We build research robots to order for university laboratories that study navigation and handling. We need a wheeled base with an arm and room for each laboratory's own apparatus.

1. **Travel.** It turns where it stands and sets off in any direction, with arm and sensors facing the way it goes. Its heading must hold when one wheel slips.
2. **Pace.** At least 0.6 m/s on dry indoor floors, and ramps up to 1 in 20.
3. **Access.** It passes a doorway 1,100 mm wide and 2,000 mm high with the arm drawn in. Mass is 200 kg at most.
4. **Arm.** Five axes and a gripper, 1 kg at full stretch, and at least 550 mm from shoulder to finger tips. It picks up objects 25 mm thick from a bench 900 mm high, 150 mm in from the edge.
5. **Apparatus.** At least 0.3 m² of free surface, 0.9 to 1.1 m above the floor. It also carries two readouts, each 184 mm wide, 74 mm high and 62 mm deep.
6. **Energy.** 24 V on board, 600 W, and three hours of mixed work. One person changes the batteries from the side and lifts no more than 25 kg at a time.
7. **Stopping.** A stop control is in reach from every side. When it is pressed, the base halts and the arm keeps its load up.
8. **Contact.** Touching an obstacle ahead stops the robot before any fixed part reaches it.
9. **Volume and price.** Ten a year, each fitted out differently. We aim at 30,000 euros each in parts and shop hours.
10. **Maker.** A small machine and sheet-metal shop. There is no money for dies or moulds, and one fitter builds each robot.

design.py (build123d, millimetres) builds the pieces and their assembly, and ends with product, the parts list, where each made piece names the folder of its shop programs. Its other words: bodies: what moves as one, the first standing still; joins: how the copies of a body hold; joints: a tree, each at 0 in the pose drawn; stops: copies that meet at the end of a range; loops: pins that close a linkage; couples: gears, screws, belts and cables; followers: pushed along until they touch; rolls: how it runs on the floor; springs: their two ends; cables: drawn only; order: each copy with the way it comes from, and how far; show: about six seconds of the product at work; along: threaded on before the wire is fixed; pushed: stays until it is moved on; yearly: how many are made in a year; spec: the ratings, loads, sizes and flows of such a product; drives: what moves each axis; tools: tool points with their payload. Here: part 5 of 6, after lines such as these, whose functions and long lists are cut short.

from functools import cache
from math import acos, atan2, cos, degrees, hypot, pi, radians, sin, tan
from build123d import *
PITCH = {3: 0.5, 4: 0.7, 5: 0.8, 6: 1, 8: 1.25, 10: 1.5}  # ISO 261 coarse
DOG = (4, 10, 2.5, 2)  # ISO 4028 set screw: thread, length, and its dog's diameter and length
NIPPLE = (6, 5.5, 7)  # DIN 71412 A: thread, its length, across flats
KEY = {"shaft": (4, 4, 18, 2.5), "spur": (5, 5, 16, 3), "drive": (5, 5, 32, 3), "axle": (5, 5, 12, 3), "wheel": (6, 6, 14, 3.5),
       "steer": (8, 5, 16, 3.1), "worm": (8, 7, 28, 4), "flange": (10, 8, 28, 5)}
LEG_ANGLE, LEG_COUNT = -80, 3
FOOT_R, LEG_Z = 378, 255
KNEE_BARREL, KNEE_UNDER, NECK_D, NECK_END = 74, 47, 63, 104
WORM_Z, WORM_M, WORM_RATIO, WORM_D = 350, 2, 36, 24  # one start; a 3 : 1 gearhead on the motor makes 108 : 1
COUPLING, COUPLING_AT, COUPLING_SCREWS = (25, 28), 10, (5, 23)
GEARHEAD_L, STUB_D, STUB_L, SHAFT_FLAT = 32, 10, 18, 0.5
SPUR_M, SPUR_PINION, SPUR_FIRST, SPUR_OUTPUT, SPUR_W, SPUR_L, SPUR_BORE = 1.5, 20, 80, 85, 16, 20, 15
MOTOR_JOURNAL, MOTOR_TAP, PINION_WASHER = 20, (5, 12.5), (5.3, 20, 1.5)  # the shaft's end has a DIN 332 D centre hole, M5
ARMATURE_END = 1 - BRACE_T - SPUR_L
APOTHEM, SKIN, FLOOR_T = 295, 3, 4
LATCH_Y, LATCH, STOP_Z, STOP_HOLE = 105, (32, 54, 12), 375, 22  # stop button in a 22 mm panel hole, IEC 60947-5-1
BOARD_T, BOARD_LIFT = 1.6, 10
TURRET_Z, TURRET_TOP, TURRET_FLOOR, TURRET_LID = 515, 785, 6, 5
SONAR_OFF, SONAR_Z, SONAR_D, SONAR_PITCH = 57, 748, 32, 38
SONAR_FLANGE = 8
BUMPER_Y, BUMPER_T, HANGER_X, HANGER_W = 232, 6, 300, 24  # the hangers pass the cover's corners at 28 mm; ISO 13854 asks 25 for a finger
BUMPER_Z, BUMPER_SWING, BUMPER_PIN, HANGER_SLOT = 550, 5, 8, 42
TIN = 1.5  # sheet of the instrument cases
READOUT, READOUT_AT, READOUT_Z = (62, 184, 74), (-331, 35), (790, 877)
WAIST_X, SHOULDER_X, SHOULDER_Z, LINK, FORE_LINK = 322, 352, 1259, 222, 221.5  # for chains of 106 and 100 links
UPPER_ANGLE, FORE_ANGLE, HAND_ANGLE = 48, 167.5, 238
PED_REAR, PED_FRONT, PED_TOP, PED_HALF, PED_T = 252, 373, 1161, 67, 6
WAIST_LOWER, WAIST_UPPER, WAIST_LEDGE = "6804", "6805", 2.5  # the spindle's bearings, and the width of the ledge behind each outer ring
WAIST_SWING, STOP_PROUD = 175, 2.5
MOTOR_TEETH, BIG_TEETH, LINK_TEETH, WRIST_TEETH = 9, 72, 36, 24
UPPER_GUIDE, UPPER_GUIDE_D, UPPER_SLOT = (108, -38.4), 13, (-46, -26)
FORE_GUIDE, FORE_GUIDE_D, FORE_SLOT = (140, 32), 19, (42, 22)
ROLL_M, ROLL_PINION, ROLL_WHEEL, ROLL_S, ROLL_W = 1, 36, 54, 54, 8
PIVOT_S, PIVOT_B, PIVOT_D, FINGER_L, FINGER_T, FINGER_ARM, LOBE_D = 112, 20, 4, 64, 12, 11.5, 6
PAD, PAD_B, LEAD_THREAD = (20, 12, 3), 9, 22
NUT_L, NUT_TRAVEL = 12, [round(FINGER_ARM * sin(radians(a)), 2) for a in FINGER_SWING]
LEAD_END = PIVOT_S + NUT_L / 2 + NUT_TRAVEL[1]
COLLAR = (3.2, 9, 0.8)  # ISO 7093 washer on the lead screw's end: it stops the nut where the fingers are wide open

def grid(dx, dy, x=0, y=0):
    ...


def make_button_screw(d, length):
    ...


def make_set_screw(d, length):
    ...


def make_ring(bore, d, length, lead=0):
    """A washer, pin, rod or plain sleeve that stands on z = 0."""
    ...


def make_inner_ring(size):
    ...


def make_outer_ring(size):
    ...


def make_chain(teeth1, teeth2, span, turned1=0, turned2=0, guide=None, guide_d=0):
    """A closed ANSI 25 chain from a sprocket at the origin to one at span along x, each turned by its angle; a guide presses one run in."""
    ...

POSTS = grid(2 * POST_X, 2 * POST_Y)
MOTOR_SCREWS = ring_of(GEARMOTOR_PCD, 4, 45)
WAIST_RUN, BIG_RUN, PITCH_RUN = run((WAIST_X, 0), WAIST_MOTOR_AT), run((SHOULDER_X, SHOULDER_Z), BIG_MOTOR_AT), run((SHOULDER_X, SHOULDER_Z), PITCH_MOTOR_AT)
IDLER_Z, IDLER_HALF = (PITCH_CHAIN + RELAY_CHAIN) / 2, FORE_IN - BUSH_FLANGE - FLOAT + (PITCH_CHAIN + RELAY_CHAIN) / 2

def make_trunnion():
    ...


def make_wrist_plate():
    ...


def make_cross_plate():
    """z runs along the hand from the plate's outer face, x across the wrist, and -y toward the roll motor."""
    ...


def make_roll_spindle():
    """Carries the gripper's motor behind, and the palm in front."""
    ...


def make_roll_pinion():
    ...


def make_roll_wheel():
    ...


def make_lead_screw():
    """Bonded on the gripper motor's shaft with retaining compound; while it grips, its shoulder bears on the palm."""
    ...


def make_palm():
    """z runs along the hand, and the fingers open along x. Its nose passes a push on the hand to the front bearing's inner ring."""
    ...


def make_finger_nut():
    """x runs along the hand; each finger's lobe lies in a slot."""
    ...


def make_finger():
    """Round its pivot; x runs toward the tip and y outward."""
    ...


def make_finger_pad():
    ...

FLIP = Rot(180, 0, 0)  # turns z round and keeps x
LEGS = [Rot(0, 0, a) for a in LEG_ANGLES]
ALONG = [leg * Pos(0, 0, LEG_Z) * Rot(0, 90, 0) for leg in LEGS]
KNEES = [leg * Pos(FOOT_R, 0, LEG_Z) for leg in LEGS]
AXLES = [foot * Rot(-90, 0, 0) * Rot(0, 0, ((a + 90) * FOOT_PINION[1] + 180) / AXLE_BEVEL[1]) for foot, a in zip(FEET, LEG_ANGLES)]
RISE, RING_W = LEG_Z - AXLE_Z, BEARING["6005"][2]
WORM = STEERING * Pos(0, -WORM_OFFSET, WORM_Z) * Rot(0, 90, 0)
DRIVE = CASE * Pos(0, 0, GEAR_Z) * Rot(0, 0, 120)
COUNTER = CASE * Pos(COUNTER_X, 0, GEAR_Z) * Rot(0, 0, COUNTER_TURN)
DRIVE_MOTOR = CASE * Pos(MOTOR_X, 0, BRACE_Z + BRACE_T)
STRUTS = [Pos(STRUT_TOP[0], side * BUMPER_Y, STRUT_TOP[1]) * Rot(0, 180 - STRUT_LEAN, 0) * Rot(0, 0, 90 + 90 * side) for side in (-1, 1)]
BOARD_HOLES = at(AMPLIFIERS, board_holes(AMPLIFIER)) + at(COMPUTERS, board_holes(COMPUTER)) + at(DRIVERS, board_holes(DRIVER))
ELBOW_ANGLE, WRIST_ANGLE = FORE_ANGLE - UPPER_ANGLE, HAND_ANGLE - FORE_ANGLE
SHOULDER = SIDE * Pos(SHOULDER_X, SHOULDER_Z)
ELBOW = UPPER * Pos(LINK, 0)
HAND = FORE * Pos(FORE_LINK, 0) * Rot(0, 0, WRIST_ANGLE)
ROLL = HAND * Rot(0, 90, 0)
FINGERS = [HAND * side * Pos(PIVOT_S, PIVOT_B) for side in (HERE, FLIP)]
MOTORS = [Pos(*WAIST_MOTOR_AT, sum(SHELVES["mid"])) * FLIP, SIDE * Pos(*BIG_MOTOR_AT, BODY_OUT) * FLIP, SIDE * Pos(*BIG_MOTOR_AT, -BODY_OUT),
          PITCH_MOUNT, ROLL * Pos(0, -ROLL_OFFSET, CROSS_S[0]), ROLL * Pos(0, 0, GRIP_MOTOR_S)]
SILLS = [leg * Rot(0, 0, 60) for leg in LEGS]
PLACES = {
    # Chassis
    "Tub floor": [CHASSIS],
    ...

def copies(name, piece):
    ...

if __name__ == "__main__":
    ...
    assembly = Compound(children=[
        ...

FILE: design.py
        *copies("Motor chain", make_chain(BIG_TEETH, MOTOR_TEETH, BIG_RUN[0], UPPER_ANGLE - BIG_RUN[1], -BIG_RUN[1])),  # Motor chain
        *copies("Pitch chain", make_chain(LINK_TEETH, MOTOR_TEETH, PITCH_RUN[0], UPPER_ANGLE - PITCH_RUN[1], -PITCH_RUN[1])),  # Pitch chain
        *copies("Elbow chain", make_chain(LINK_TEETH, LINK_TEETH, LINK, 0, ELBOW_ANGLE, UPPER_GUIDE, UPPER_GUIDE_D)),  # Elbow chain
        *copies("Relay chain", make_chain(LINK_TEETH, LINK_TEETH, LINK, 0, 0, UPPER_GUIDE, UPPER_GUIDE_D)),  # Relay chain
        *copies("Wrist chain", make_chain(LINK_TEETH, WRIST_TEETH, FORE_LINK, -ELBOW_ANGLE, WRIST_ANGLE, FORE_GUIDE, FORE_GUIDE_D)),  # Wrist chain
        *copies("Trunnion", make_trunnion()),  # Trunnion
        *copies("Trunnion screw", make_button_screw(4, 8)),  # Trunnion screw
        *copies("Wrist plate", make_wrist_plate()),  # Wrist plate
        *copies("Wrist screw", make_button_screw(3, 8)),  # Wrist screw
        *copies("Cross plate", make_cross_plate()),  # Cross plate
        *copies("Roll bearing", make_inner_ring("6802")),  # Roll bearing inner
        *copies("Roll bearing", make_outer_ring("6802")),  # Roll bearing outer
        *copies("Roll spindle", make_roll_spindle()),  # Roll spindle
        *copies("Roll pinion", make_roll_pinion()),  # Roll pinion
        *copies("Roll wheel", make_roll_wheel()),  # Roll wheel
        *copies("Roll set screw", make_set_screw(3, 5)),  # Roll set screw
        *copies("Lead screw", make_lead_screw()),  # Lead screw
        *copies("Screw collar", make_ring(*COLLAR)),  # Screw collar
        *copies("Collar screw", make_button_screw(3, 8)),  # Collar screw
        *copies("Palm", make_palm()),  # Palm
        *copies("Finger nut", make_finger_nut()),  # Finger nut
        *copies("Finger", make_finger()),  # Finger
        *copies("Finger pin", make_ring(0, PIVOT_D, 20, 0.3)),  # Finger pin
        *copies("Finger pad", make_finger_pad()),  # Finger pad
    ])


# ======================================================================= the product
SHEET, ALU, CAST, STEEL = "aluminium 5052-H32", "aluminium 6061-T6", "aluminium A356", "steel C45"
STRONG_ALU, STRONG_STEEL = "aluminium 7075-T6", "alloy steel 42CrMo4"
GOLD = "brass"
SLATE, STONE, BLUE_GREY, BARE, SATIN, CHAIN_STEEL = "#62667c paint", "#aba2ab paint", "#b9bac8 paint", "aluminium", "aluminium", "blackened steel"
STEER_GEAR = "hardened steel mitre gear m2, 30 teeth, bored 25 S6, with an 8 mm keyway in line with a tooth"
DRIVE_GEAR = "hardened steel mitre gear m2, 21 teeth, bored 12 P7, with a 4 mm keyway"
KEYS = {name: f"parallel key DIN 6885 A {w} x {h} x {length}" for name, (w, h, length, _) in KEY.items()}
NEEDLES, THRUST, BUSH = "drawn-cup needle roller bearing HK 1210", "bronze thrust washer 12 x 22 x 1.5", "flanged sintered bronze bush 10 x 14 x 4.5"
WORM_SET = "worm reducer set 36:1, module 2, 48 mm centres: hardened worm and bronze wheel, with 80 g of polyglycol gear grease NLGI 00"
CHAIN, SHIMS = "roller chain ANSI 25 with connecting link", "shim washers DIN 988 22 x 32, a pack of 0.1 to 1.1"
SMALL_SHIMS = "shim washers DIN 988 19 x 26, a pack of 0.1 to 1.1"
WORM_BEARING = "open angular-contact ball bearing 7201 B, 12 x 32 x 10"
SLIP_RING = "through-bore slip ring, bore 40, 4 ways 20 A and 8 ways 2 A"
DRIVING_MOTOR = "permanent-magnet DC motor 24 V 14 A, 1.1 N m at 2200 rpm, with 24 V spring brake of 2.5 N m and optical encoder"
STEERING_MOTOR = "permanent-magnet DC motor 24 V 7 A, 0.6 N m at 2000 rpm, with 3:1 planetary gearhead and optical encoder"
GEARMOTORS = ["DC planetary gear motor 12 V 1.2 A, 66:1, 1.4 N m at 60 rpm, D-shaft in two ball bearings, with optical encoder", "DC gear motor 12 V 0.6 A, 96:1, 0.6 N m at 70 rpm, with optical encoder"]
BRAKE_MOTOR = GEARMOTORS[0] + " and power-off spring brake 0.03 N m, coil 2.4 W"


def made(folder, material, finish, threads=None):
    return {"folder": folder, "material": material, "finish": finish, **({"threads": threads} if threads else {})}


def bought(name, finish=None, grams=None, threads=None):
    return {key: value for key, value in (("bought", name), ("finish", finish), ("grams", grams), ("threads", threads)) if value}


def thread(d, start, end, male=False, pitch=None):
    return {"male": male, "d": d, "pitch": pitch or PITCH[d], "from": start, "to": end}


DOG_SCREW = "set screw ISO 4028 M4 x 10, dog point", "blackened steel", 0.7, [thread(DOG[0], (0, 0, 0), (0, 0, DOG[3] - DOG[1]), True)]
MOTOR_THREADS = [thread(3, (x, y, 0), (x, y, -7)) for x, y in MOTOR_SCREWS]
NIPPLE_THREAD = [thread(NIPPLE[0], (0, 0, 0), (0, 0, -NIPPLE[1]), True)]
SONAR = ("ultrasonic ranging sensor 32 mm with square flange, 70 degree beam, 0.2 to 2.5 m, 12 V, with its own pulser and echo amplifier and 5 V trigger and echo lines", "#e3dde0 plastic", 70,
         [thread(4, (x, y, -SKIN), (x, y, -SKIN - SONAR_FLANGE)) for x, y in grid(SONAR_PITCH, SONAR_PITCH)])

PIECES = {
    "Tub floor": made("tub_floor", SHEET, SLATE),
    "Tub wall": made("tub_wall", SHEET, SLATE),
    "Tub door": made("tub_door", SHEET, SLATE),
    "Sill nut": bought("CLINCH M4"),
    "Sill screw": bought("ISO7380 M4x10"),
    "Well wall": made("well_wall", SHEET, SLATE),
    "Well roof": made("well_roof", SHEET, SLATE),
    "Rim strip": made("rim_strip", SHEET, SLATE),
    "Mount stool": made("mount_stool", SHEET, SLATE),
    "Battery tray": made("battery_tray", SHEET, SLATE),
    "Rubber mount": bought("half of a centre-bolted rubber mount 40 x 15, neck 22, bore 14, 500 N in compression", "black rubber", 22),
    "Mount sleeve": bought("steel spacer tube 8.4 x 14 x 38", "zinc steel", 29),
    "Mount washer": bought("snubbing washer 8.4 x 40 x 3", "zinc steel", 28),
    "Mount nut": bought("ISO7040 M8"),
    "Leg clamp": made("leg_clamp", ALU, BARE),
    "Clamp screw": bought("ISO4762 M8x140"),
    "Battery": bought("sealed lead-acid battery 12 V 60 Ah, 152 x 168 x 300, with hand-holds", "dark grey plastic", 18500),
    "Battery bar": made("battery_bar", SHEET, BARE),
    "Battery rod": bought("ROD M6x330"),
    "Battery nut": bought("ISO4032 M6"),
    "Electronics panel": made("electronics_panel", SHEET, BARE),
    "Panel screw": bought("ISO4762 M5x10"),
    "Amplifier board": made("amplifier_board", "FR4", "green"),
    "Heat pad": bought("self-adhesive thermal gap pad 64 x 30 x 10, 3 W/m K", "grey rubber", 50),
    "Computer board": made("computer_board", "FR4", "green"),
    "Driver board": made("driver_board", "FR4", "green"),
    "Hand board": made("hand_board", "FR4", "green"),
    "Board pillar": bought("hexagon spacer M3 x 10, male and female", "brass", 2, [thread(3, (0, 0, 0), (0, 0, -6), True), thread(3, (0, 0, BOARD_LIFT), (0, 0, BOARD_LIFT - 7))]),
    "Board screw": bought("ISO7380 M3x6"),
    "Contactor": bought("DC contactor 80 A, coil 24 V 0.1 A with diode", "black plastic", 350),
    "Main fuse": bought("fuse holder with 50 A strip fuse", "black plastic", 45),
    "Terminal strip": bought("fused terminal strip, 12 ways, 50 A, blade fuses of 3 to 30 A", "#23204a plastic", 90),
    "Unit screw": bought("ISO7380 M4x8"),
    "Cover wall": made("cover_wall", SHEET, STONE),
    "Switch wall": made("switch_wall", SHEET, STONE),
    "Cover top": made("cover_top", SHEET, STONE),
    "Door lug": made("door_lug", SHEET, STONE),
    "Door": made("door", SHEET, STONE),
    "Door screw": bought("ISO7380 M4x8"),
    "Stop button": bought("emergency stop button 22 mm, latching, 1 NC 24 V 6 A", "#d3202a plastic", 60, [thread(STOP_HOLE, (0, 0, 0), (0, 0, -14), True, 1)]),
    "Isolator": bought("battery isolator switch 24 V 100 A, 22 mm barrel", "black plastic", 110, [thread(STOP_HOLE, (0, 0, 0), (0, 0, -14), True, 1)]),
    "Charging socket": bought("keyed charging socket 24 V 15 A with cap, 22 mm barrel", "black plastic", 30, [thread(STOP_HOLE, (0, 0, 0), (0, 0, -14), True, 1)]),
    "Button nut": bought("ring nut M22 x 1", "black plastic", 3, [thread(STOP_HOLE, (0, 0, 0), (0, 0, 5), False, 1)]),
    "Cover latch": bought("flush draw latch with keeper, 32 x 54", "#c9c3cc paint", 45),
    "Latch screw": bought("ISO7380 M4x10"),
    "Latch nut": bought("CLINCH M4"),
    "Central housing": made("central_housing", ALU, BARE),
    "Column bearing inner": bought("BEARING 6005"),
    "Column bearing outer": bought("BEARING 6005"),
    "Column": made("column", STEEL, "steel"),
    "Column gear": bought(STEER_GEAR, "steel"),
    "Column key": bought(KEYS["steer"], "steel"),
    "Wide key": bought(KEYS["worm"], "steel"),
    "Flange key": bought(KEYS["flange"], "steel"),
    "Worm wheel": bought(WORM_SET, "bronze", 660),
    "Column spacer": made("column_spacer", ALU, BARE),
    "Worm": bought(WORM_SET, "steel", 270),
    "Steering housing": made("steering_housing", ALU, BARE),
    "Steering dowel": bought("ISO2338 8x16"),
    "Wheel seal": bought("radial shaft seal DIN 3760 A 45 x 60 x 7, NBR", "black rubber", 14),
    "Worm seal": bought("radial shaft seal DIN 3760 A 10 x 22 x 7, NBR", "black rubber", 4),
    "Grease nipple": bought("grease nipple DIN 71412 A M6", "zinc steel", 3, NIPPLE_THREAD),
    "Relief valve": bought("grease relief valve M6, opens at 0.2 bar", "zinc steel", 3, NIPPLE_THREAD),
    "Worm shim": bought(SHIMS, "steel"),
    "Worm bearing inner": bought(WORM_BEARING, "steel", 13),
    "Worm bearing outer": bought(WORM_BEARING, "steel", 23),
    "Worm cap": made("worm_cap", ALU, BARE),
    "Motor bell": made("motor_bell", ALU, BARE),
    "Worm screw": bought("ISO4762 M4x16"),
    "Coupling": bought("Oldham coupling 25 x 28 with set-screw hubs, bores 10", "aluminium", 32, [thread(5, (-COUPLING[0] / 2, 0, z), (-5, 0, z)) for z in COUPLING_SCREWS]),
    "Coupling screw": bought("ISO4026 M5x6"),
    "Steering motor": bought(STEERING_MOTOR, "black paint", 2700),
    "Steering armature": bought(STEERING_MOTOR, "steel", 900),
    "Steering motor screw": bought("ISO4762 M4x12"),
    "Column cap": made("column_cap", ALU, BARE),
    "Cap bearing inner": bought("sealed ball bearing 6008, 40 x 68 x 15", "steel", 70),
    "Cap bearing outer": bought("sealed ball bearing 6008, 40 x 68 x 15", "steel", 120),
    "Cap screw": bought("ISO4762 M6x80"),
    "Slip ring stator": bought(SLIP_RING, "black paint", 700),
    "Slip ring rotor": bought(SLIP_RING, "aluminium", 350),
    "Slip ring screw": bought("ISO4762 M4x10"),
    "Turret flange": made("turret_flange", ALU, BARE),
    "Column washer": bought("thick washer 11 x 44 x 4", "zinc steel"),
    "Column screw": bought("ISO4762 M10x25"),
    "Brace": made("brace", ALU, BARE),
    "Brace screw": bought("ISO4762 M6x16"),
    "Gear case": made("gear_case", ALU, BARE),
    "Case screw": bought("ISO4762 M5x60"),
    "Case dowel": bought("ISO2338 8x16"),
    "Reducer shim": bought(SHIMS, "steel"),
    "Reducer bearing inner": bought("BEARING 6002"),
    "Reducer bearing outer": bought("BEARING 6002"),
    "Countershaft shim": bought(SMALL_SHIMS, "steel"),
    "Countershaft bearing inner": bought("BEARING 6000"),
    "Countershaft bearing outer": bought("BEARING 6000"),
    "Drive shaft": made("drive_shaft", STEEL, "steel"),
    "Countershaft": made("countershaft", STEEL, "steel"),
    "Output wheel": made("output_wheel", STEEL, "steel"),
    "First wheel": made("first_wheel", STEEL, "steel"),
    "Drive pinion": made("drive_pinion", STEEL, "steel"),
    "Reducer key": bought(KEYS["spur"], "steel"),
    "Centre gear": bought("hardened steel mitre gear m2, 21 teeth, long hub bored 15 H7, with a 5 mm keyway", "steel"),
    "Drive key": bought(KEYS["drive"], "steel"),
    "Drive motor": bought(DRIVING_MOTOR, "black paint", 5600),
    "Drive armature": bought(DRIVING_MOTOR, "steel", 2400, [thread(MOTOR_TAP[0], (0, 0, ARMATURE_END), (0, 0, ARMATURE_END + MOTOR_TAP[1]))]),
    "Pinion washer": bought("washer 5.3 x 20 x 1.5", "zinc steel"),
    "Pinion screw": bought("ISO4762 M5x12"),
    "Drive motor screw": bought("ISO4762 M6x20"),
    "Leg": made("leg", ALU, BARE),
    "Leg screw": bought("ISO4762 M6x20"),
    "Leg dowel": bought("ISO2338 5x12"),
    "Leg bearing inner": bought("BEARING 6005"),
    "Leg bearing outer": bought("BEARING 6005"),
    "Steering tube": made("steering_tube", STEEL, "steel"),
    "Tube gear": bought(STEER_GEAR, "steel"),
    "Tube key": bought(KEYS["steer"], "steel"),
    "Tube needle bearing": bought(NEEDLES, "steel", 5),
    "Leg shaft": made("leg_shaft", STEEL, "steel"),
    "Shaft gear": bought(DRIVE_GEAR, "steel"),
    "Shaft key": bought(KEYS["shaft"], "steel"),
    "Shaft washer": bought(THRUST, "bronze"),
    "Leg end washer": bought("washer 4.3 x 15 x 1.2", "zinc steel"),
    "Leg end screw": bought("ISO7380 M4x8"),
    "Knee": made("knee", CAST, "#a79ca0 paint"),
    "Knee screw": bought("ISO4762 M4x16"),
    "Knee dowel": bought("ISO2338 5x12"),
    "Knee cover": made("knee_cover", SHEET, "#a39d98 paint"),
    "Knee cover screw": bought("ISO7380 M3x8"),
    "Knee bearing inner": bought("BEARING 6005"),
    "Knee bearing outer": bought("BEARING 6005"),
    "Knee circlip": {**bought("internal retaining clip (circlip) DIN 472 47 x 1.75", "blackened steel", 6), "material": "spring steel", "flexible": True},
    "Knee spacer": made("knee_spacer", ALU, BARE),
    "Foot spindle": made("foot_spindle", STEEL, "blackened steel"),
    "Spindle screw": bought("ISO4762 M6x80"),
    "Spindle washer": bought("hardened thick washer 6.4 x 12 x 3", "blackened steel"),
    "Spindle gear": bought(STEER_GEAR, "steel"),
    "Spindle key": bought(KEYS["steer"], "steel"),
    "Spindle needle bearing": bought(NEEDLES, "steel", 5),
    "Foot shaft": made("foot_shaft", STEEL, "steel"),
    "Knee gear": bought("hardened steel mitre gear m2, 21 teeth, bored 12 F7, with a 4 mm keyway", "steel"),
    "Foot pinion": bought("hardened steel bevel gear m2, 16 teeth for 28, bored 12 P7, with a 4 mm keyway", "steel"),
    "Foot key": bought(KEYS["shaft"], "steel"),
    "Foot washer": bought(THRUST, "bronze"),
    "Foot end washer": bought("washer 4.3 x 15 x 1.2", "zinc steel"),
    "Foot end screw": bought("ISO7380 M4x8"),
    "Foot box": made("foot_box", ALU, BARE),
    "Foot cover": made("foot_cover", ALU, BARE),
    "Foot cover screw": bought("ISO4762 M4x8"),
    "Wheel bearing inner": bought("BEARING 6004"),
    "Wheel bearing outer": bought("BEARING 6004"),
    "Cover bearing inner": bought("BEARING 6903"),
    "Cover bearing outer": bought("BEARING 6903"),
    "Axle": made("axle", STEEL, "steel"),
    "Axle gear": bought("hardened steel bevel gear m2, 28 teeth for 16, bored 17 S6, with a 5 mm keyway", "steel"),
    "Axle key": bought(KEYS["axle"], "steel"),
    "Axle spacer": made("axle_spacer", ALU, BARE),
    "Wheel key": bought(KEYS["wheel"], "steel"),
    "Wheel hub": made("wheel_hub", ALU, BARE),
    "Tyre": bought("solid polyurethane tyre 203 x 38 x 132", "#a58b88 rubber", 850),
    "Wheel washer": bought("thick washer 9 x 30 x 3", "zinc steel"),
    "Wheel screw": bought("ISO4762 M8x16"),
    "Turret floor": made("turret_floor", SHEET, BLUE_GREY),
    "Turret wall": made("turret_wall", SHEET, BLUE_GREY),
    "Turret screw": bought("ISO4762 M8x16"),
    "Cable bush": bought("flanged nylon cable bush 16 x 14 x 18", "black plastic", 2),
    "Turret top": made("turret_top", SHEET, BLUE_GREY),
    "Lid grommet": bought("rubber grommet for a 56 mm hole in 5 mm plate", "black rubber", 8),
    "Side window": made("side_window", "acrylic", "black plastic"),
    "Side panel": made("side_panel", SHEET, BLUE_GREY),
    "Beacon window": made("beacon_window", "acrylic", "#8f8aa2 plastic"),
    "Earth screw": bought("ISO7380 M5x8"),
    "Earth nut": bought("CLINCH M5"),
    "Sonar": bought(*SONAR),
    "Sonar screw": bought("ISO4762 M4x10"),
    "Sonar bracket": made("sonar_bracket", SHEET, BARE),
    "Sonar bracket screw": bought("ISO7380 M4x8"),
    "Front sonar": bought(*SONAR),
    "Front sonar screw": bought("ISO4762 M4x10"),
    "Hatch": made("hatch", SHEET, "#54454a paint"),
    "Hatch pull": bought("clip-in recessed pull for a 66 x 42 cut-out", "black plastic", 12),
    "Sonar hatch": made("sonar_hatch", SHEET, "#54454a paint"),
    "Hatch screw": bought("ISO7380 M4x8"),
    "Hatch nut": bought("CLINCH M4"),
    "Converter": bought("fused DC-DC converter 24 V to 12 V 15 A and 5 V 5 A", "aluminium", 1300),
    "Radio modem": bought("radio modem 12 V 0.5 A with RS-232 port and two aerial sockets", "aluminium", 280),
    "Base screw": bought("ISO7380 M4x8"),
    "Charge gauge": bought("battery gauge 24 V, clip-in panel case 40 x 64", "#3a2b3c plastic", 55),
    "Aerial": bought("whip aerial with M6 stud and coaxial lead", "chrome", 35, [thread(6, (0, 0, 0), (0, 0, -TURRET_LID - 4), True)]),
    "Bumper hanger": made("bumper_hanger", ALU, BARE),
    "Bumper cheek": made("bumper_cheek", ALU, BARE),
    "Cheek screw": bought("ISO7380 M5x16"),
    "Bumper pivot": bought("shoulder screw ISO 7379 8 x 8, M6", "blackened steel", 10, [thread(6, (0, 0, 0), (0, 0, -9.5), True)]),
    "Bumper stop": bought("ISO4762 M6x10"),
    "Bumper sensor": bought("inductive proximity switch M8 x 1, 24 V 0.2 A, PNP normally open, 2 mm on any metal", "chrome", 12, [thread(8, (0, 0, 0), (0, 0, -30), True, 1)]),
    "Sensor nut": bought("ISO4035 M8x1"),
    "Spring seat": bought("ISO4762 M4x6"),
    "Bumper spring": bought("compression spring DIN 2098 1.25 x 10, free length 29.5, 4.6 N/mm, ends ground", "steel", 2),
    "Bumper strut": made("bumper_strut", ALU, "#ece4e0 paint"),
    "Strut screw": bought("ISO4762 M5x20"),
    "Bumper shoe": made("bumper_shoe", ALU, BARE),
    "Bumper rod": made("bumper_rod", STRONG_ALU, BARE),
    "Rod screw": bought("ISO7380 M4x12"),
    "Long post": bought("ROD M10x740"),
    "Front post": bought("ROD M10x515"),
    "Short post": bought("ROD M10x260"),
    "Floor nut": bought("ISO4032 M10"),
    "Top washer": bought("ISO7089 M10"),
    "Top nut": bought("ISO4032 M10"),
    "Under nut": bought("ISO4032 M10"),
    "Main deck": made("main_deck", ALU, "aluminium"),
    "Deck bush": bought("flanged nylon cable bush 16 x 14 x 14", "black plastic", 2),
    "Deck stop button": bought("emergency stop button 22 mm, latching, 1 NC 24 V 6 A", "#d3202a plastic", 60, [thread(STOP_HOLE, (0, 0, 0), (0, 0, -14), True, 1)]),
    "Deck button nut": bought("ring nut M22 x 1", "black plastic", 3, [thread(STOP_HOLE, (0, 0, 0), (0, 0, 5), False, 1)]),
    "Deck washer": bought("ISO7089 M10"),
    "Deck nut": bought("ISO4032 M10"),
    "Post sleeve": made("post_sleeve", "mild steel S235", "#4a302c paint"),
    "Shelf": made("shelf", "acrylic", "#eadcd2 plastic"),
    "Shelf washer": bought("ISO7089 M10"),
    "Shelf nut": bought("ISO4032 M10"),
    "Meter panel": made("meter_panel", SHEET, "#f0e6df paint"),
    "Meter hood": made("meter_hood", SHEET, "#77728c paint"),
    "Edge meter": bought("edgewise panel meter 0 to 30 V with two limit outputs for LEDs, clip-in case 40 x 17", "#bdb3c4 plastic", 30),
    "Thumbwheel": bought("thumbwheel range switch 24 V, clip-in 14 x 14", "#cfc6c6 plastic", 6),
    "Display": bought("digital panel meter 5 V, clip-in case 54 x 22", "black plastic", 35),
    "Lamp": bought("LED 5", "#6b3a30 plastic"),
    "Toggle": bought("miniature toggle switch 28 V 5 A, spring return, M6 bush", "chrome", 5, [thread(6, (0, 0, -TIN), (0, 0, 5), True, 0.75)]),
    "Toggle nut": bought("ring nut M6 x 0.75", "zinc steel", 0.5, [thread(6, (0, 0, 0), (0, 0, 2), False, 0.75)]),
    "Red knob": bought("push-pull stop switch 10 mm, 1 NC 24 V 3 A", "#a3182c plastic", 20, [thread(10, (0, 0, 0), (0, 0, -10), True, 1)]),
    "Knob nut": bought("ring nut M10 x 1", "zinc steel", 2, [thread(10, (0, 0, 0), (0, 0, 3), False, 1)]),
    "Controller pan": made("controller_pan", SHEET, "#c0b3bd paint"),
    "Controller hood": made("controller_hood", SHEET, "#8d7986 paint"),
    "Case grommet": bought("rubber grommet for a 40 mm hole in 1.5 mm sheet", "black rubber", 4),
    "Controller screw": bought("ISO7380 M3x6"),
    "Pan screw": bought("ISO7380 M4x6"),
    "Hood screw": bought("ISO7380 M3x6"),
    "Case nut": bought("CLINCH M3"),
    "Readout": bought("digital readout 5 V in a case 184 x 74 x 62", "black plastic", 700, [thread(4, (x, y, READOUT[2] / 2), (x, y * (1 - 16 / READOUT[1]), READOUT[2] / 2)) for x, y in grid(24, READOUT[1])]),
    "Readout bracket": made("readout_bracket", SHEET, "black paint"),
    "Readout screw": bought("ISO7380 M4x8"),
    "Console pan": made("console_pan", SHEET, "#4a6ca8 paint"),
    "Console top": made("console_top", SHEET, "#d9cfd0 paint"),
    "Console screw": bought("ISO7380 M3x20"),
    "Joystick": bought("two-axis joystick 5 V, 22 mm barrel", "black plastic", 60, [thread(STOP_HOLE, (0, 0, 0), (0, 0, -14), True, 1)]),
    "Console button": bought("push button 22 mm, 1 NC 24 V 3 A", "#8c1a2a plastic", 25, [thread(STOP_HOLE, (0, 0, 0), (0, 0, -14), True, 1)]),
    "Arm foot": made("arm_foot", ALU, SATIN),
    "Arm bolt": bought("ISO4762 M6x12"),
    "Junction box": bought("junction block with two 25-way sockets and a 9-way, each keyed differently", "black plastic", 70),
    "Motor shelf": made("motor_shelf", ALU, SATIN),
    "Pedestal top": made("pedestal_top", ALU, SATIN),
    "Pedestal front": made("pedestal_front", ALU, SATIN),
    "Pedestal side": made("pedestal_side", ALU, SATIN),
    "Pedestal screw": bought("ISO7380 M4x12"),
    "Front screw": bought("ISO7380 M3x12"),
    "Lower waist bearing inner": bought(f"BEARING {WAIST_LOWER}"),
    "Lower waist bearing outer": bought(f"BEARING {WAIST_LOWER}"),
    "Upper waist bearing inner": bought(f"BEARING {WAIST_UPPER}"),
    "Upper waist bearing outer": bought(f"BEARING {WAIST_UPPER}"),
    "Waist spindle": made("waist_spindle", STEEL, "steel"),
    "Waist hub": made("waist_hub", ALU, SATIN),
    "Dog screw": bought(*DOG_SCREW),
    "Waist sprocket": made("waist_sprocket", ALU, SATIN),
    "Waist screw": bought("ISO7380 M4x10"),
    "Waist stop": bought("ISO2338 3x8"),
    "Body floor": made("body_floor", ALU, SATIN),
    "Body back": made("body_back", ALU, SATIN),
    "Body side": made("body_side", ALU, SATIN),
    "Far body side": made("far_body_side", ALU, SATIN),
    "Pitch motor plate": made("pitch_motor_plate", ALU, SATIN),
    "Pitch motor post": bought("STANDOFF M4x25"),
    "Post screw": bought("ISO7380 M4x10"),
    "Body screw": bought("ISO7380 M3x10"),
    "Gearmotor": bought(GEARMOTORS[0], "zinc steel", 310, MOTOR_THREADS),
    "Motor encoder": bought(GEARMOTORS[0], "black plastic", 20),
    "Gearmotor shaft": bought(GEARMOTORS[0], "steel", 9),
    "Brake motor": bought(BRAKE_MOTOR, "zinc steel", 390, MOTOR_THREADS),
    "Brake motor encoder": bought(BRAKE_MOTOR, "black plastic", 20),
    "Brake motor shaft": bought(BRAKE_MOTOR, "steel", 9),
    "Gripper motor": bought(GEARMOTORS[1], "#8a6038 paint", 200, MOTOR_THREADS),
    "Gripper encoder": bought(GEARMOTORS[1], "#cfc8cc plastic", 20),
    "Gripper motor shaft": bought(GEARMOTORS[1], "steel", 9),
    "Body motor screw": bought("ISO7380 M3x8"),
    "Motor screw": bought("ISO7380 M3x12"),
    "Motor sprocket": bought("steel sprocket 25B9 with a D-bore, 6 x 5.5", "blackened steel", 14, [thread(3, (6, 0, 10.5), (2.5, 0, 10.5))]),
    "Sprocket set screw": bought("ISO4026 M3x3"),
    "Home sensor": bought("reflective optical home sensor 5 V, M5 barrel", "black plastic", 3, [thread(5, (0, 0, 0), (0, 0, -5), True)]),
    "Shoulder shaft": made("shoulder_shaft", STRONG_STEEL, "steel"),
    "Elbow shaft": made("elbow_shaft", STRONG_STEEL, "steel"),
    "Shaft end washer": bought("washer ISO 7093 M5", "zinc steel"),
    "Shaft end screw": bought("ISO7380 M5x10"),
    "Body bush": bought(BUSH, "bronze", 3),
    "Upper arm bush": bought(BUSH, "bronze", 3),
    "Forearm bush": bought(BUSH, "bronze", 3),
    "Pinned hub": made("pinned_hub", ALU, SATIN),
    "Hub pin": bought("heavy-duty coiled spring pin ISO 8748 3 x 30", "steel", 1.4),
    "Shoulder hub": made("shoulder_hub", "phosphor bronze", "bronze"),
    "Idler hub": made("idler_hub", "phosphor bronze", "bronze"),
    "Idler sleeve": made("idler_sleeve", "acetal (POM)", "black plastic"),
    "Idler ring": made("idler_ring", "acetal (POM)", "black plastic"),
    "Large sprocket": made("large_sprocket", ALU, SATIN),
    "Link sprocket": made("link_sprocket", ALU, SATIN),
    "Wrist sprocket": made("wrist_sprocket", ALU, SATIN),
    "Hub screw": bought("ISO7380 M4x10"),
    "Idler screw": bought("ISO7380 M4x10"),
    "Shoulder hub screw": bought("ISO7380 M4x8"),
    "Upper arm plate": made("upper_arm_plate", ALU, SATIN),
    "Upper arm spacer": made("upper_arm_spacer", ALU, SATIN),
    "Upper arm screw": bought("ISO7380 M4x10"),
    "Elbow chain guide": made("elbow_chain_guide", "acetal (POM)", "black plastic"),
    "Relay chain guide": made("relay_chain_guide", "acetal (POM)", "black plastic"),
    "Forearm plate": made("forearm_plate", ALU, SATIN),
    "Forearm spacer": made("forearm_spacer", ALU, SATIN),
    "Forearm screw": bought("ISO7380 M4x10"),
    "Wrist chain guide": made("wrist_chain_guide", "acetal (POM)", "black plastic"),
    "Waist chain": bought(CHAIN, CHAIN_STEEL, 36),
    "Motor chain": bought(CHAIN, CHAIN_STEEL, 75),
    "Pitch chain": bought(CHAIN, CHAIN_STEEL, 58),
    "Elbow chain": bought(CHAIN, CHAIN_STEEL, 88),
    "Relay chain": bought(CHAIN, CHAIN_STEEL, 88),
    "Wrist chain": bought(CHAIN, CHAIN_STEEL, 83),
    "Trunnion": made("trunnion", STEEL, "steel"),
    "Trunnion screw": bought("ISO7380 M4x8"),
    "Wrist plate": made("wrist_plate", ALU, SATIN),
    "Wrist screw": bought("ISO7380 M3x8"),
    "Cross plate": made("cross_plate", ALU, SATIN),
    "Roll bearing inner": bought("BEARING 6802"),
    "Roll bearing outer": bought("BEARING 6802"),
    "Roll spindle": made("roll_spindle", ALU, SATIN),
    "Roll pinion": made("roll_pinion", ALU, SATIN),
    "Roll wheel": made("roll_wheel", "acetal (POM)", "#5d4660 plastic"),
    "Roll set screw": bought("ISO4026 M3x5"),
    "Lead screw": made("lead_screw", STEEL, "steel", [thread(6, (0, 0, LEAD_END), (0, 0, LEAD_END - LEAD_THREAD), True)]),
    "Screw collar": bought("washer ISO 7093 M3", "zinc steel"),
    "Collar screw": bought("ISO7380 M3x8"),
    "Palm": made("palm", ALU, GOLD),
    "Finger nut": made("finger_nut", "phosphor bronze", "bronze", [thread(6, (-6, 0, 0), (6, 0, 0))]),
    "Finger": made("finger", STRONG_ALU, GOLD),
    "Finger pin": bought("ISO2338 4x20"),
    "Finger pad": made("finger_pad", "rubber", "black rubber"),
}


def every(*names):
    """All copies of these pieces."""
    return [f"{name}-{k + 1}" for name in names for k in range(len(PLACES.get(name) or PLACES[name.rpartition(" ")[0]]))]


def some(name, *numbers):
    return [f"{name}-{n}" for n in numbers]


def part(k, shares, *names):
    """The k-th of so many equal shares of each piece's copies."""
    return [copy for name in names for n in [len(every(name)) // shares] for copy in every(name)[k * n:k * n + n]]


def leg(k, *names):
    return part(k, LEG_COUNT, *names)


def rings(name, *numbers):
    return [copy for ring in ("inner", "outer") for copy in (some(f"{name} {ring}", *numbers) if numbers else every(f"{name} {ring}"))]


def spot(frame, *point):
    return [round(v, 3) for v in (frame * Pos(*point)).position]


def way(frame, direction=(0, 0, 1)):
    return [round(v, 6) + 0 for v in (frame * Pos(*direction)).position - frame.position]


def joined(kind, inner, outer):
    """Joins each copy in inner to the copy in outer that it belongs to."""
    inner, outer = (every(x) if isinstance(x, str) else x for x in (inner, outer))
    return [[copy, outer[k * len(outer) // len(inner)], kind] for k, copy in enumerate(inner)]


THREE = range(LEG_COUNT)
# Case, encoder and shaft of the gear motors of waist, shoulder, elbow, pitch and roll
GEARED = [every("Gearmotor", "Motor encoder", "Gearmotor shaft"), *[part(k, 4, "Brake motor", "Brake motor encoder", "Brake motor shaft") for k in range(4)]]
BUMPER = every("Bumper hanger", "Bumper strut", "Strut screw", "Bumper shoe", "Bumper rod", "Rod screw")
ON_TURRET = [name for name in list(PLACES)[list(PLACES).index("Turret floor"):list(PLACES).index("Lower waist bearing")] if f"{name}-1" not in BUMPER]
BODIES = {
    "chassis": ["Tub floor-1"],
    "turret": every("Column", "Column bearing inner", "Column gear", "Column key", "Wide key", "Flange key", "Worm wheel", "Cap bearing inner", "Slip ring rotor", "Turret flange", "Column washer",
                    "Column screw", "Column spacer", *ON_TURRET, "Lower waist bearing outer", "Upper waist bearing outer",
                    "Driver board", "Hand board", "Waist chain")
    + some("Computer board", 2, 3) + every("Board pillar")[12:] + every("Board screw")[12:] + some("Terminal strip", 2, 3) + some("Button nut", 4, 5)
    + ["Gearmotor-1", "Motor encoder-1", "Home sensor-1", "Waist stop-1"] + every("Motor screw")[:4],
    "bumper": BUMPER,
    "worm": every("Worm", "Worm bearing inner", "Coupling", "Coupling screw", "Steering armature"),
    "drive shaft": every("Drive shaft", "Output wheel", "Centre gear", "Drive key") + some("Reducer bearing inner", 1, 2),
    "countershaft": every("Countershaft", "First wheel", "Countershaft bearing inner") + ["Drive pinion-1", "Reducer bearing inner-3"] + some("Reducer key", 1, 2),
    "drive armature": ["Drive armature-1", "Drive pinion-2", "Reducer key-3", "Pinion washer-1", "Pinion screw-1"],
    **{f"tube {k + 1}": leg(k, "Steering tube", "Leg bearing inner", "Tube gear", "Tube key", "Tube needle bearing") for k in THREE},
    **{f"leg shaft {k + 1}": leg(k, "Leg shaft", "Shaft gear", "Shaft key", "Shaft washer", "Leg end washer", "Leg end screw") for k in THREE},
    **{f"foot {k + 1}": leg(k, "Foot spindle", "Knee bearing inner", "Spindle screw", "Spindle washer", "Spindle gear", "Spindle key", "Spindle needle bearing", "Foot box", "Foot cover",
                            "Foot cover screw", "Wheel bearing outer", "Cover bearing outer") for k in THREE},
    **{f"foot shaft {k + 1}": leg(k, "Foot shaft", "Knee gear", "Foot pinion", "Foot key", "Foot washer", "Foot end washer", "Foot end screw") for k in THREE},
    **{f"wheel {k + 1}": leg(k, "Axle", "Wheel bearing inner", "Cover bearing inner", "Axle gear", "Axle key", "Axle spacer", "Wheel key", "Wheel hub", "Tyre", "Wheel washer", "Wheel screw") for k in THREE},
    "body": every("Waist spindle", "Lower waist bearing inner", "Upper waist bearing inner", "Waist hub", "Waist sprocket", "Waist screw", "Body floor", "Body back",
                  "Body side", "Far body side", "Pitch motor plate", "Pitch motor post", "Post screw", "Body screw", "Body motor screw", "Body bush", "Motor chain", "Pitch chain")
    + some("Brake motor", 1, 2, 3) + some("Brake motor encoder", 1, 2, 3) + some("Home sensor", 2, 3) + ["Dog screw-1", "Waist stop-2"],
    **{f"{name} motor": [GEARED[k][2], f"Motor sprocket-{k + 1}", f"Sprocket set screw-{k + 1}"] for k, name in enumerate(("waist", "shoulder", "elbow", "pitch"))},
    "upper arm": every("Upper arm plate", "Upper arm spacer", "Upper arm screw", "Upper arm bush", "Shoulder hub", "Shoulder hub screw", "Elbow chain guide", "Relay chain guide", "Elbow chain", "Relay chain") + ["Large sprocket-1"],
    "shoulder shaft": ["Shoulder shaft-1", "Large sprocket-2", "Link sprocket-1", "Idler sleeve-1", "Idler ring-1"]
    + [copy for name in ("Pinned hub", "Hub pin", "Shaft end washer", "Shaft end screw") for copy in some(name, 1, 2)] + some("Hub screw", 1, 2, 3, 7, 8, 9),
    **{f"{name} idler": [f"Idler hub-{k + 1}"] + some("Link sprocket", 2 * k + 3, 2 * k + 4) + part(k, 2, "Idler screw") for k, name in enumerate(("shoulder", "elbow"))},
    "forearm": every("Forearm plate", "Forearm spacer", "Forearm screw", "Forearm bush", "Elbow shaft", "Wrist chain guide", "Wrist chain") + ["Link sprocket-2", "Idler sleeve-2", "Pinned hub-3", "Hub pin-3", "Home sensor-4"]
    + some("Shaft end washer", 3, 4) + some("Shaft end screw", 3, 4) + some("Hub screw", 4, 5, 6, 10, 11, 12),
    "wrist": every("Wrist plate", "Wrist screw", "Trunnion", "Trunnion screw", "Wrist sprocket", "Cross plate", "Roll bearing outer") + ["Brake motor-4", "Brake motor encoder-4", "Home sensor-5"] + every("Motor screw")[4:8]
    + some("Shaft end washer", 5, 6) + some("Shaft end screw", 5, 6),
    "roll motor": ["Brake motor shaft-4", "Roll pinion-1", "Roll set screw-1"],
    "hand": every("Roll spindle", "Roll bearing inner", "Roll wheel", "Palm", "Finger pin", "Gripper motor", "Gripper encoder") + some("Dog screw", 2, 3) + every("Motor screw")[8:],
    "lead screw": every("Gripper motor shaft", "Lead screw", "Screw collar", "Collar screw"),
    "finger nut": every("Finger nut"),
    **{f"finger {k}": [f"Finger-{k}", f"Finger pad-{k}"] for k in (1, 2)},
}

COVER_WALLS = ["Cover wall-1", "Switch wall-1", "Cover wall-2"]

JOINS = [
    # TIG seams
    *joined("weld", "Tub wall", "Tub floor"), *joined("weld", "Well wall", "Tub floor"), *joined("weld", "Well roof", "Well wall"), *joined("weld", "Well roof", "Tub wall"),
    *joined("weld", "Rim strip", "Tub door"), *joined("weld", "Mount stool", "Tub floor"), *joined("weld", "Battery tray", "Tub floor"),
    *joined("weld", COVER_WALLS, "Cover top"),
    *[[lug, COVER_WALLS[(k // 4 + k % 4 // 2) % LEG_COUNT], "weld"] for k, lug in enumerate(every("Door lug"))],
    *joined("weld", "Turret wall", "Turret floor"), ["Turret wall-1", "Turret wall-2", "weld"],
    # Self-clinching nuts
    *[[nut, (COVER_WALLS if k % 2 else every("Tub wall"))[k // 4], "press"] for k, nut in enumerate(every("Latch nut"))],
    *joined("press", "Sill nut", "Tub door"), *joined("press", "Earth nut", "Turret wall"), *[[nut, f"Turret wall-{n}", "press"] for nut, n in zip(every("Hatch nut"), (2, 2, 1, 1, 1, 1, 2, 2))],
    *joined("press", "Case nut", ["Meter panel-1"] * 4 + ["Controller pan-1"] * 6 + ["Console top-1"] * 4),
    # These go in with a push, and stay by their moulded clips or barbs; the slip ring's rotor by its own set screws
    *[join for unit, seat_in in (("Cable bush", "Turret floor"), ("Deck bush", "Main deck"), ("Charge gauge", "Turret top"), ("Edge meter", "Meter panel"), ("Thumbwheel", "Meter panel"),
                                 ("Display", "Meter panel"), ("Slip ring rotor", "Column")) for join in joined("press", unit, seat_in)],
    # Bonded
    *joined("glue", "Side window", "Turret wall"), *joined("glue", "Side panel", "Turret wall"), *joined("glue", "Beacon window", "Turret wall"), *joined("glue", "Finger pad", "Finger"),
    *joined("glue", "Tyre", "Wheel hub"), *joined("glue", "Lamp", "Meter panel"), *joined("glue", "Heat pad", "Electronics panel"), *joined("glue", "Lead screw", "Gripper motor shaft"),
    # Bearings, then hubs, bushes and pins; a key or a dog carries each hub's torque
    *[join for bearing, shaft, housing in (
        ("Column bearing", "Column", "Central housing"), ("Cap bearing", "Column", "Column cap"), ("Worm bearing", "Worm", "Steering housing"),
        ("Reducer bearing", ["Drive shaft-1", "Drive shaft-1", "Countershaft-1"], ["Brace-1", "Gear case-1", "Brace-1"]), ("Countershaft bearing", "Countershaft", "Gear case"),
        ("Leg bearing", "Steering tube", "Leg"), ("Knee bearing", "Foot spindle", "Knee"),
        ("Wheel bearing", "Axle", "Foot box"), ("Cover bearing", "Axle", "Foot cover"), ("Lower waist bearing", "Waist spindle", "Motor shelf"),
        ("Upper waist bearing", "Waist spindle", "Pedestal top"), ("Roll bearing", "Roll spindle", "Cross plate"))
      for join in joined("press", bearing + " inner", shaft) + joined("press", bearing + " outer", housing)],
    *[join for hub, shaft in (
        ("Column gear", "Column"), ("Worm wheel", "Column"), ("Centre gear", "Drive shaft"), ("Output wheel", "Drive shaft"), ("First wheel", "Countershaft"),
        (["Drive pinion-1"], "Countershaft"), ("Tube gear", "Steering tube"), ("Tube needle bearing", "Steering tube"), ("Shaft gear", "Leg shaft"),
        ("Spindle gear", "Foot spindle"), ("Spindle needle bearing", "Foot spindle"), ("Foot pinion", "Foot shaft"), ("Axle gear", "Axle"),
        ("Waist hub", "Waist spindle"), ("Body bush", ["Body side-1", "Far body side-1"]), ("Upper arm bush", some("Upper arm plate", 1, 2, 2)), ("Forearm bush", some("Forearm plate", 1, 2, 2)),
        ("Hub pin", "Pinned hub"), ("Hub pin", ["Shoulder shaft-1", "Shoulder shaft-1", "Elbow shaft-1"]), ("Palm", "Roll spindle"), ("Finger pin", "Palm"),
        ("Leg dowel", "Central housing"), ("Knee dowel", "Knee"), ("Steering dowel", "Central housing"), ("Case dowel", "Gear case"), ("Waist stop", ["Pedestal top-1", "Body floor-1"]),
        ("Wheel seal", "Steering housing"), ("Worm seal", "Motor bell"))
      for join in joined("press", hub, shaft)],
    *joined("snap", "Knee circlip", "Knee"), *joined("snap", "Hatch pull", "Hatch"),
]


def hinge(name, on, moves, frame, span=None, direction=(0, 0, 1)):
    return {"name": name, "type": "hinge", "on": on, "moves": moves, "at": spot(frame), "axis": way(frame, direction), **({"range": list(span)} if span else {})}


JOINTS = [
    hinge("steer", "chassis", "turret", Pos(0, 0, WORM_Z)),
    hinge("worm", "chassis", "worm", WORM),
    hinge("drive", "chassis", "drive shaft", DRIVE * Pos(0, 0, SPUR_L)),
    hinge("countershaft", "chassis", "countershaft", COUNTER * Pos(0, 0, SPUR_L)),
    hinge("drive armature", "chassis", "drive armature", DRIVE_MOTOR),
    *[joint for k in THREE for n in [k + 1] for joint in (
        hinge(f"tube {n}", "chassis", f"tube {n}", ALONG[k] * Pos(0, 0, FOOT_R / 2)),
        hinge(f"foot {n}", "chassis", f"foot {n}", KNEES[k] * Pos(0, 0, -NECK_END + RING_W)),
        hinge(f"leg shaft {n}", "chassis", f"leg shaft {n}", ALONG[k] * Pos(0, 0, FOOT_R / 2)),
        hinge(f"foot shaft {n}", "chassis", f"foot shaft {n}", KNEES[k] * Pos(0, 0, -NECK_END + RING_W)),
        hinge(f"wheel {n}", f"foot {n}", f"wheel {n}", AXLES[k]))],
    hinge("bumper", "turret", "bumper", Pos(HANGER_X, 0, BUMPER_Z), (0, BUMPER_SWING), (0, 1, 0)),
    hinge("waist", "turret", "body", Pos(WAIST_X, 0, PED_TOP), (-WAIST_SWING, WAIST_SWING)),
    hinge("waist motor", "turret", "waist motor", MOTORS[0] * FLIP),
    hinge("shoulder", "body", "upper arm", SHOULDER, (-20 - UPPER_ANGLE, 130 - UPPER_ANGLE)),
    hinge("shoulder motor", "body", "shoulder motor", MOTORS[1] * FLIP),
    hinge("elbow", "upper arm", "forearm", ELBOW, (-135 - ELBOW_ANGLE, 135 - ELBOW_ANGLE)),
    hinge("shoulder shaft", "upper arm", "shoulder shaft", SHOULDER),
    hinge("elbow motor", "body", "elbow motor", MOTORS[2]),
    hinge("pitch", "forearm", "wrist", HAND, (-135 - WRIST_ANGLE, 135 - WRIST_ANGLE)),
    hinge("elbow idler", "forearm", "elbow idler", ELBOW * Pos(0, 0, IDLER_Z)),
    hinge("shoulder idler", "shoulder shaft", "shoulder idler", SHOULDER * Pos(0, 0, IDLER_Z)),
    hinge("pitch motor", "body", "pitch motor", MOTORS[3]),
    hinge("wrist roll", "wrist", "hand", ROLL * Pos(0, 0, ROLL_S), (-180, 180)),
    hinge("roll motor", "wrist", "roll motor", MOTORS[4]),
    hinge("lead screw", "hand", "lead screw", MOTORS[5]),
    {"name": "grip", "type": "slide", "on": "hand", "moves": "finger nut", "at": spot(ROLL, 0, 0, PIVOT_S), "axis": way(ROLL), "range": NUT_TRAVEL},
    *[hinge(f"finger {k + 1}", "hand", f"finger {k + 1}", finger) for k, finger in enumerate(FINGERS)],
]


def geared(follows, drive, ratio, follower, driver, **more):
    return {"follows": follows, "drive": drive, "ratio": ratio, "between": [follower, driver], **more}


def chained(follows, drive, follower, driver, chain):
    return {"follows": follows, "drive": drive, "between": [follower, driver], "belt": chain}


COUPLES = [
    geared("worm", "steer", WORM_RATIO, "Worm-1", "Worm wheel-1", unit=True),
    geared("countershaft", "drive", -SPUR_OUTPUT / SPUR_PINION, "Drive pinion-1", "Output wheel-1"),
    geared("drive armature", "countershaft", -SPUR_FIRST / SPUR_PINION, "Drive pinion-2", "First wheel-1"),
    *[couple for n in (1, 2, 3) for couple in (
        geared(f"tube {n}", "steer", -1, f"Tube gear-{2 * n - 1}", "Column gear-1"),
        geared(f"foot {n}", f"tube {n}", -1, f"Spindle gear-{n}", f"Tube gear-{2 * n}"),
        geared(f"leg shaft {n}", "drive", 1, f"Shaft gear-{2 * n - 1}", "Centre gear-1"),
        geared(f"foot shaft {n}", f"leg shaft {n}", -1, f"Knee gear-{n}", f"Shaft gear-{2 * n}"))],
    chained("waist motor", "waist", "Motor sprocket-1", "Waist sprocket-1", "Waist chain-1"),
    chained("shoulder motor", "shoulder", "Motor sprocket-2", "Large sprocket-1", "Motor chain-1"),
    # The elbow's and the pitch's chains start in the body, so forearm and hand keep their attitude when the shoulder moves alone, and those
    # motors turn with it to hold a joint's angle; each couple here knows only its own joint
    chained("shoulder shaft", "elbow", "Link sprocket-1", "Link sprocket-2", "Elbow chain-1"),
    chained("elbow motor", "shoulder shaft", "Motor sprocket-3", "Large sprocket-2", "Motor chain-2"),
    chained("elbow idler", "pitch", "Link sprocket-5", "Wrist sprocket-1", "Wrist chain-1"),
    chained("shoulder idler", "elbow idler", "Link sprocket-4", "Link sprocket-6", "Relay chain-1"),
    chained("pitch motor", "shoulder idler", "Motor sprocket-4", "Link sprocket-3", "Pitch chain-1"),
    geared("roll motor", "wrist roll", -ROLL_WHEEL / ROLL_PINION, "Roll pinion-1", "Roll wheel-1"),
    geared("grip", "lead screw", -PITCH[6] / 360, "Finger nut-1", "Lead screw-1"),
]


def put(copies, direction=(0, 0, 1), travel=60):
    return [{"put": [copies] if isinstance(copies, str) else copies, "from": list(direction), "travel": travel}]


def place_of(copy):
    name, _, number = copy.rpartition("-")
    return (PLACES.get(name) or PLACES[name.rpartition(" ")[0]])[int(number) - 1]


def fit(copies, side=1, travel=60):
    """Each copy comes along its own z, from above (1) or below (-1), or along its own x (0)."""
    steps = {}
    for copy in every(copies) if isinstance(copies, str) else copies:
        steps.setdefault(tuple(way(place_of(copy), (0, 0, side) if side else (1, 0, 0))), []).append(copy)
    return [step for direction, together in steps.items() for step in put(together, direction, travel)]


def steered(copies, *moves):
    return [{"put": copies, "path": [[round(d * length, 3) for d in direction] for direction, length in moves]}]


def aside(name, steps, direction=(0, 0, 1), travel=100):
    return [{"group": name, "steps": steps}] + put(f"@{name}", direction, travel)


def first(*copies):
    return [{"put": list(copies)}]


def in_place(*chains):
    return [{"put": [chain], "in_place": "threaded"} for chain in chains]


UPWARD, BELOW, NEAR, FAR = (0, 0, 1), (0, 0, -1), (0, -1, 0), (0, 1, 0)


def foot_steps(k):
    one, two = lambda *names: leg(k, *names), lambda name: leg(k, name + " inner", name + " outer")
    return [
        *first(*one("Foot box")), *put(two("Wheel bearing"), NEAR, 90),
        *aside(f"axle {k + 1}", first(*one("Axle")) + fit(one("Axle key"), 0) + put(one("Axle gear"), NEAR), NEAR, 120),
        *aside(f"foot cover {k + 1}", first(*one("Foot cover")) + put(two("Cover bearing"), FAR), NEAR), *fit(one("Foot cover screw")),
        *aside(f"spindle {k + 1}", first(*one("Foot spindle")) + fit(one("Spindle needle bearing"), -1)
               + aside(f"foot shaft {k + 1}", first(*one("Foot shaft")) + put(one("Foot washer")[:1], BELOW) + fit(one("Foot key")[:1], 0) + put(one("Foot pinion"), BELOW)
                       + put(one("Foot end washer")[:1], BELOW) + fit(one("Foot end screw")[:1]), BELOW, 140)
               + put(one("Foot washer")[1:]) + fit(one("Foot key")[1:], 0)), *fit(one("Spindle washer")), *fit(one("Spindle screw"), 1, 120),
        *aside(f"knee {k + 1}", first(*one("Knee")) + put(two("Knee bearing")[::2], BELOW, 90) + put(one("Knee spacer"), BELOW, 90) + put(two("Knee bearing")[1::2], BELOW)
               + put(one("Knee circlip"), BELOW), UPWARD, 120),
        *steered(one("Spindle key"), (FAR, 5), (UPWARD, 100)), *put(one("Spindle gear"), UPWARD, 100), *put(one("Knee gear"), UPWARD, 100),
        *put(one("Foot end washer")[1:], UPWARD, 100), *fit(one("Foot end screw")[1:], 1, 100),
        *fit(one("Knee dowel"), -1), *fit(one("Axle spacer")), *fit(one("Wheel key"), 0, 90)]


def leg_steps(k):
    one, outward = lambda *names: leg(k, *names), way(ALONG[k])
    return [
        *first(*one("Leg")), *aside(f"tube {k + 1}", first(*one("Steering tube")) + fit(one("Tube needle bearing"), -1), outward, FOOT_R),
        *fit(one("Leg bearing inner", "Leg bearing outer"), -1), *put(one("Leg shaft"), outward, FOOT_R), *fit(one("Shaft washer"), -1),
        *fit(one("Shaft key", "Tube key"), 0), *fit(one("Tube gear"), -1), *fit(one("Shaft gear"), -1), *fit(one("Leg end washer"), -1), *fit(one("Leg end screw")),
        *aside(f"foot {k + 1}", foot_steps(k), outward), *fit(one("Knee screw"), 1, 290)]


WORM_WAY = way(WORM)
BACK = [-v for v in WORM_WAY]
TRAIN = [
    *first("Central housing-1"), *put(rings("Column bearing")),
    *put(every("Steering dowel")), *aside("steering housing", first("Steering housing-1") + put("Wheel seal-1")),
    *aside("column", first("Column-1") + fit(["Wide key-1"], 0) + put("Worm wheel-1", BELOW, 100) + put("Column spacer-1", BELOW, 100), UPWARD, 130),
    *steered(["Column key-1"], (FAR, 5), (BELOW, 120)), *put("Column gear-1", BELOW, 120),
    *aside("brace", first("Brace-1") + aside("drive shaft", first("Drive shaft-1") + put(rings("Reducer bearing", 1), BELOW), BELOW, 80)
           + steered(["Drive key-2"], (way(DRIVE, (1, 0, 0)), 3.5), (UPWARD, 60)) + put("Centre gear-1"), BELOW),
    *fit("Brace screw", 1, 80),
    *aside("countershaft", first("Countershaft-1") + fit(some("Reducer key", 1, 2), 0) + put("First wheel-1") + put("Drive pinion-1", BELOW)
           + put(rings("Reducer bearing", 3)) + put(rings("Countershaft bearing"), BELOW), BELOW),
    *fit(["Drive key-1"], 0, 30), *put("Output wheel-1", BELOW), *put(rings("Reducer bearing", 2), BELOW),
    *aside("gear case", first("Gear case-1") + put(every("Case dowel", "Reducer shim", "Countershaft shim")), BELOW), *fit("Case screw", 1, 120),
    *aside("drive motor", first("Drive motor-1", "Drive armature-1") + fit(["Reducer key-3"], 0, 80) + put("Drive pinion-2", BELOW) + fit("Pinion washer") + fit("Pinion screw"), UPWARD, 380),
    *fit("Drive motor screw", 1, 280),
    *aside("column cap", first("Column cap-1") + put(rings("Cap bearing")), UPWARD, 150), *fit("Cap screw", 1, 240),
    # The wheel stands in both its bearings first. The bare worm is screwed in along its teeth, and then takes its two bearings, pressed against each other
    {"put": ["Worm-1"], "from": WORM_WAY, "travel": 130, "lead": round(pi * WORM_M, 3), "at": spot(WORM)},
    *put(rings("Worm bearing", 1), BACK), *put(rings("Worm bearing", 2), WORM_WAY),
    *put(["Slip ring stator-1", "Slip ring rotor-1"], UPWARD, 130), *fit("Slip ring screw", 1, 130),
    *fit("Flange key", 0), *put("Turret flange-1"), *fit("Leg dowel"),
    *[step for k in THREE for step in aside(f"leg {k + 1}", leg_steps(k), way(ALONG[k]))], *fit("Leg screw", 1, 400), *fit("Knee cover"), *fit("Knee cover screw"),
    *aside("motor bell", first("Motor bell-1") + fit("Worm seal"), WORM_WAY, 150), *fit("Worm shim"), *fit("Worm cap"), *fit("Worm screw", 1, 150), *fit("Grease nipple"), *fit("Relief valve"),
    *fit("Coupling", 1, 150), *fit(["Coupling screw-1"], 1, 50),
]


def board_steps(name, number, *slots):
    """Pillars, board and screws; slots count the boards in the order of BOARD_HOLES."""
    pillars, screws = ([copy for slot in slots for copy in part(slot, len(BOARD_HOLES) // 4, piece)] for piece in ("Board pillar", "Board screw"))
    return fit(pillars, 1, 170) + fit(some(name, *number), 1, 170) + fit(screws, 1, 170)


BASE = [
    *first("Tub floor-1"), *put(every("Mount stool", "Battery tray")), *put(every("Well wall"), UPWARD, 90), *put(every("Well roof")),
    *[step for k in THREE for step in put(leg(k, "Tub wall"), way(LEGS[k], (1, 0, 0)), 100)], *fit(every("Latch nut")[::2], 1, 20),
    *fit(every("Rubber mount")[:6], 1, 120), *fit(every("Mount washer")[:6], 1, 120), *put(every("Leg clamp")[::2]), *aside("train", TRAIN, UPWARD, 230), *put(every("Leg clamp")[1::2], UPWARD, 280), *fit("Clamp screw", 1, 330),
    *fit("Mount sleeve", -1, 90), *fit(every("Rubber mount")[6:], 1, 70), *fit(every("Mount washer")[6:]), *fit("Mount nut"),
    *steered(["Steering motor-1", "Steering armature-1"], (WORM_WAY, GEARHEAD_L + STUB_L + 4), (UPWARD, 250)), *fit("Steering motor screw", 1, 200), *fit(["Coupling screw-2"], 1, 50),
    *[step for k in THREE for step in [{"group": f"wheel {k + 1}", "steps": first(*leg(k, "Wheel hub")) + fit(leg(k, "Tyre"))}] + steered([f"@wheel {k + 1}"], (FAR, 28.5), (BELOW, 220))],
    *put(every("Wheel washer"), FAR, 30), *fit("Wheel screw", 1, 30),
    *aside("electrics", first("Electronics panel-1") + fit("Heat pad") + board_steps("Amplifier board", (1, 2), 0, 1) + board_steps("Computer board", (1,), 2)
           + fit(["Contactor-1", "Main fuse-1", "Terminal strip-1", "Terminal strip-4"]) + fit("Unit screw"), UPWARD, 400), *fit("Panel screw", 1, 30),
    *put(every("Battery"), UPWARD, 400), *put(every("Battery bar"), UPWARD, 100), *put(every("Battery rod"), UPWARD, 400), *fit("Battery nut", 1, 90),
    *aside("cover", first("Cover top-1") + put(COVER_WALLS, BELOW, 280) + fit("Door lug", -1, 20) + fit(every("Latch nut")[1::2], 1, 20)
           + fit(every("Stop button", "Isolator", "Charging socket")) + fit(some("Button nut", 1, 2, 3, 6, 7)) + fit(["Home sensor-6"]), UPWARD, 280),
    *fit("Cover latch"), *fit("Latch screw"),
    *[step for k in THREE for step in aside(f"tub door {k + 1}", first(*leg(k, "Tub door")) + fit(leg(k, "Sill nut")) + fit(leg(k, "Rim strip"), -1), way(SILLS[k], (1, 0, 0)))],
    *fit("Sill screw"), *fit("Door"), *fit("Door screw"),
]
BUMPER_MOUNTS = [
    *fit("Spring seat", 1, 280), *fit("Bumper spring", 1, 280), *steered(every("Bumper hanger"), (UPWARD, 76), ((-1, 0, 0), 4), (way(STRUTS[0], (0, 0, -1)), 100), (UPWARD, 280)),
    *[step for k in (0, 1) for step in aside(f"cheek {k + 1}", first(f"Bumper cheek-{k + 1}") + fit(part(k, 2, "Bumper stop")) + fit(part(k, 2, "Bumper sensor"), -1) + fit(part(k, 2, "Sensor nut")), UPWARD, 280)],
    *fit("Cheek screw", 1, 140), *steered(["Bumper pivot-1"], (NEAR, 22), (UPWARD, 280)), *steered(["Bumper pivot-2"], (FAR, 22), (UPWARD, 280)),
]
FRONT_SONARS = [
    {"group": "front sonars", "steps": first("Sonar bracket-1") + fit("Front sonar") + fit("Front sonar screw")},
    *steered(["@front sonars"], ((-1, 0, 0), 20), (UPWARD, 280)), *fit("Sonar bracket screw", 1, 280),
]
TURRET = [
    *aside("turret", first("Turret floor-1") + put("Turret wall-1", NEAR, 300) + put("Turret wall-2", FAR, 300) + BUMPER_MOUNTS + fit("Side window", -1) + fit("Beacon window", -1) + fit("Side panel") + fit("Sonar", -1)
           + fit(every("Earth nut", "Hatch nut"), 1, 20) + fit("Sonar screw") + fit("Earth screw") + FRONT_SONARS + fit(every("Hatch", "Sonar hatch")) + fit("Hatch screw") + fit("Hatch pull")
           + fit(every("Converter", "Radio modem") + ["Terminal strip-2"], 1, 280) + fit(every("Base screw")[:6] + every("Base screw")[10:], 1, 280),
           UPWARD, 160),
    *fit("Turret screw", 1, 280), *fit("Cable bush", 1, 290), *fit("Column washer", 1, 280), *fit("Column screw", 1, 300),
    *aside("bumper", first("Bumper rod-1") + put("Bumper shoe-1", NEAR) + put("Bumper shoe-2", FAR) + fit("Rod screw") + fit("Bumper strut", -1) + fit(some("Strut screw", 3, 4, 7, 8)), way(STRUTS[0]), 50),
    *fit(some("Strut screw", 1, 2, 5, 6), 1, 40),
    *fit(every("Long post", "Front post"), 1, 300), *fit(every("Floor nut")[:4], 1, 740),
    *[step for nut, (_, y) in zip(every("Floor nut")[4:], POSTS) for step in steered([nut], (BELOW, 14), (FAR if y > 0 else NEAR, 200))], *put("Turret top-1", UPWARD, 480), *fit("Top washer", 1, 480), *fit("Top nut", 1, 480),
    *fit("Charge gauge"), *fit("Aerial"), *fit("Lid grommet"),
    *aside("meter panel", first("Meter panel-1") + fit(every("Case nut")[:4], 1, 20) + fit(every("Edge meter", "Thumbwheel", "Display", "Red knob")) + fit("Knob nut") + fit("Lamp", -1, 30) + fit("Toggle", -1, 30) + fit("Toggle nut")),
    *aside("controller pan", first("Controller pan-1") + fit(every("Case nut")[4:10], 1, 20)), *fit("Controller screw"), *fit("Case grommet", 1, 20),
    *aside("readouts", first("Readout bracket-1") + put(every("Readout"), NEAR) + put("Readout bracket-2", NEAR) + fit("Readout screw")), *fit("Pan screw", 1, 220),
    *board_steps("Driver board", (1, 2), 5, 6), *board_steps("Hand board", (1,), 7), *board_steps("Computer board", (2,), 3),
    *put("Meter hood-1", UPWARD, 220), *put(["Meter hood-2", "Controller hood-1"], UPWARD, 220), *fit("Hood screw"),
]
TIP, HEEL = way(ROLL), way(ROLL, (0, 0, -1))
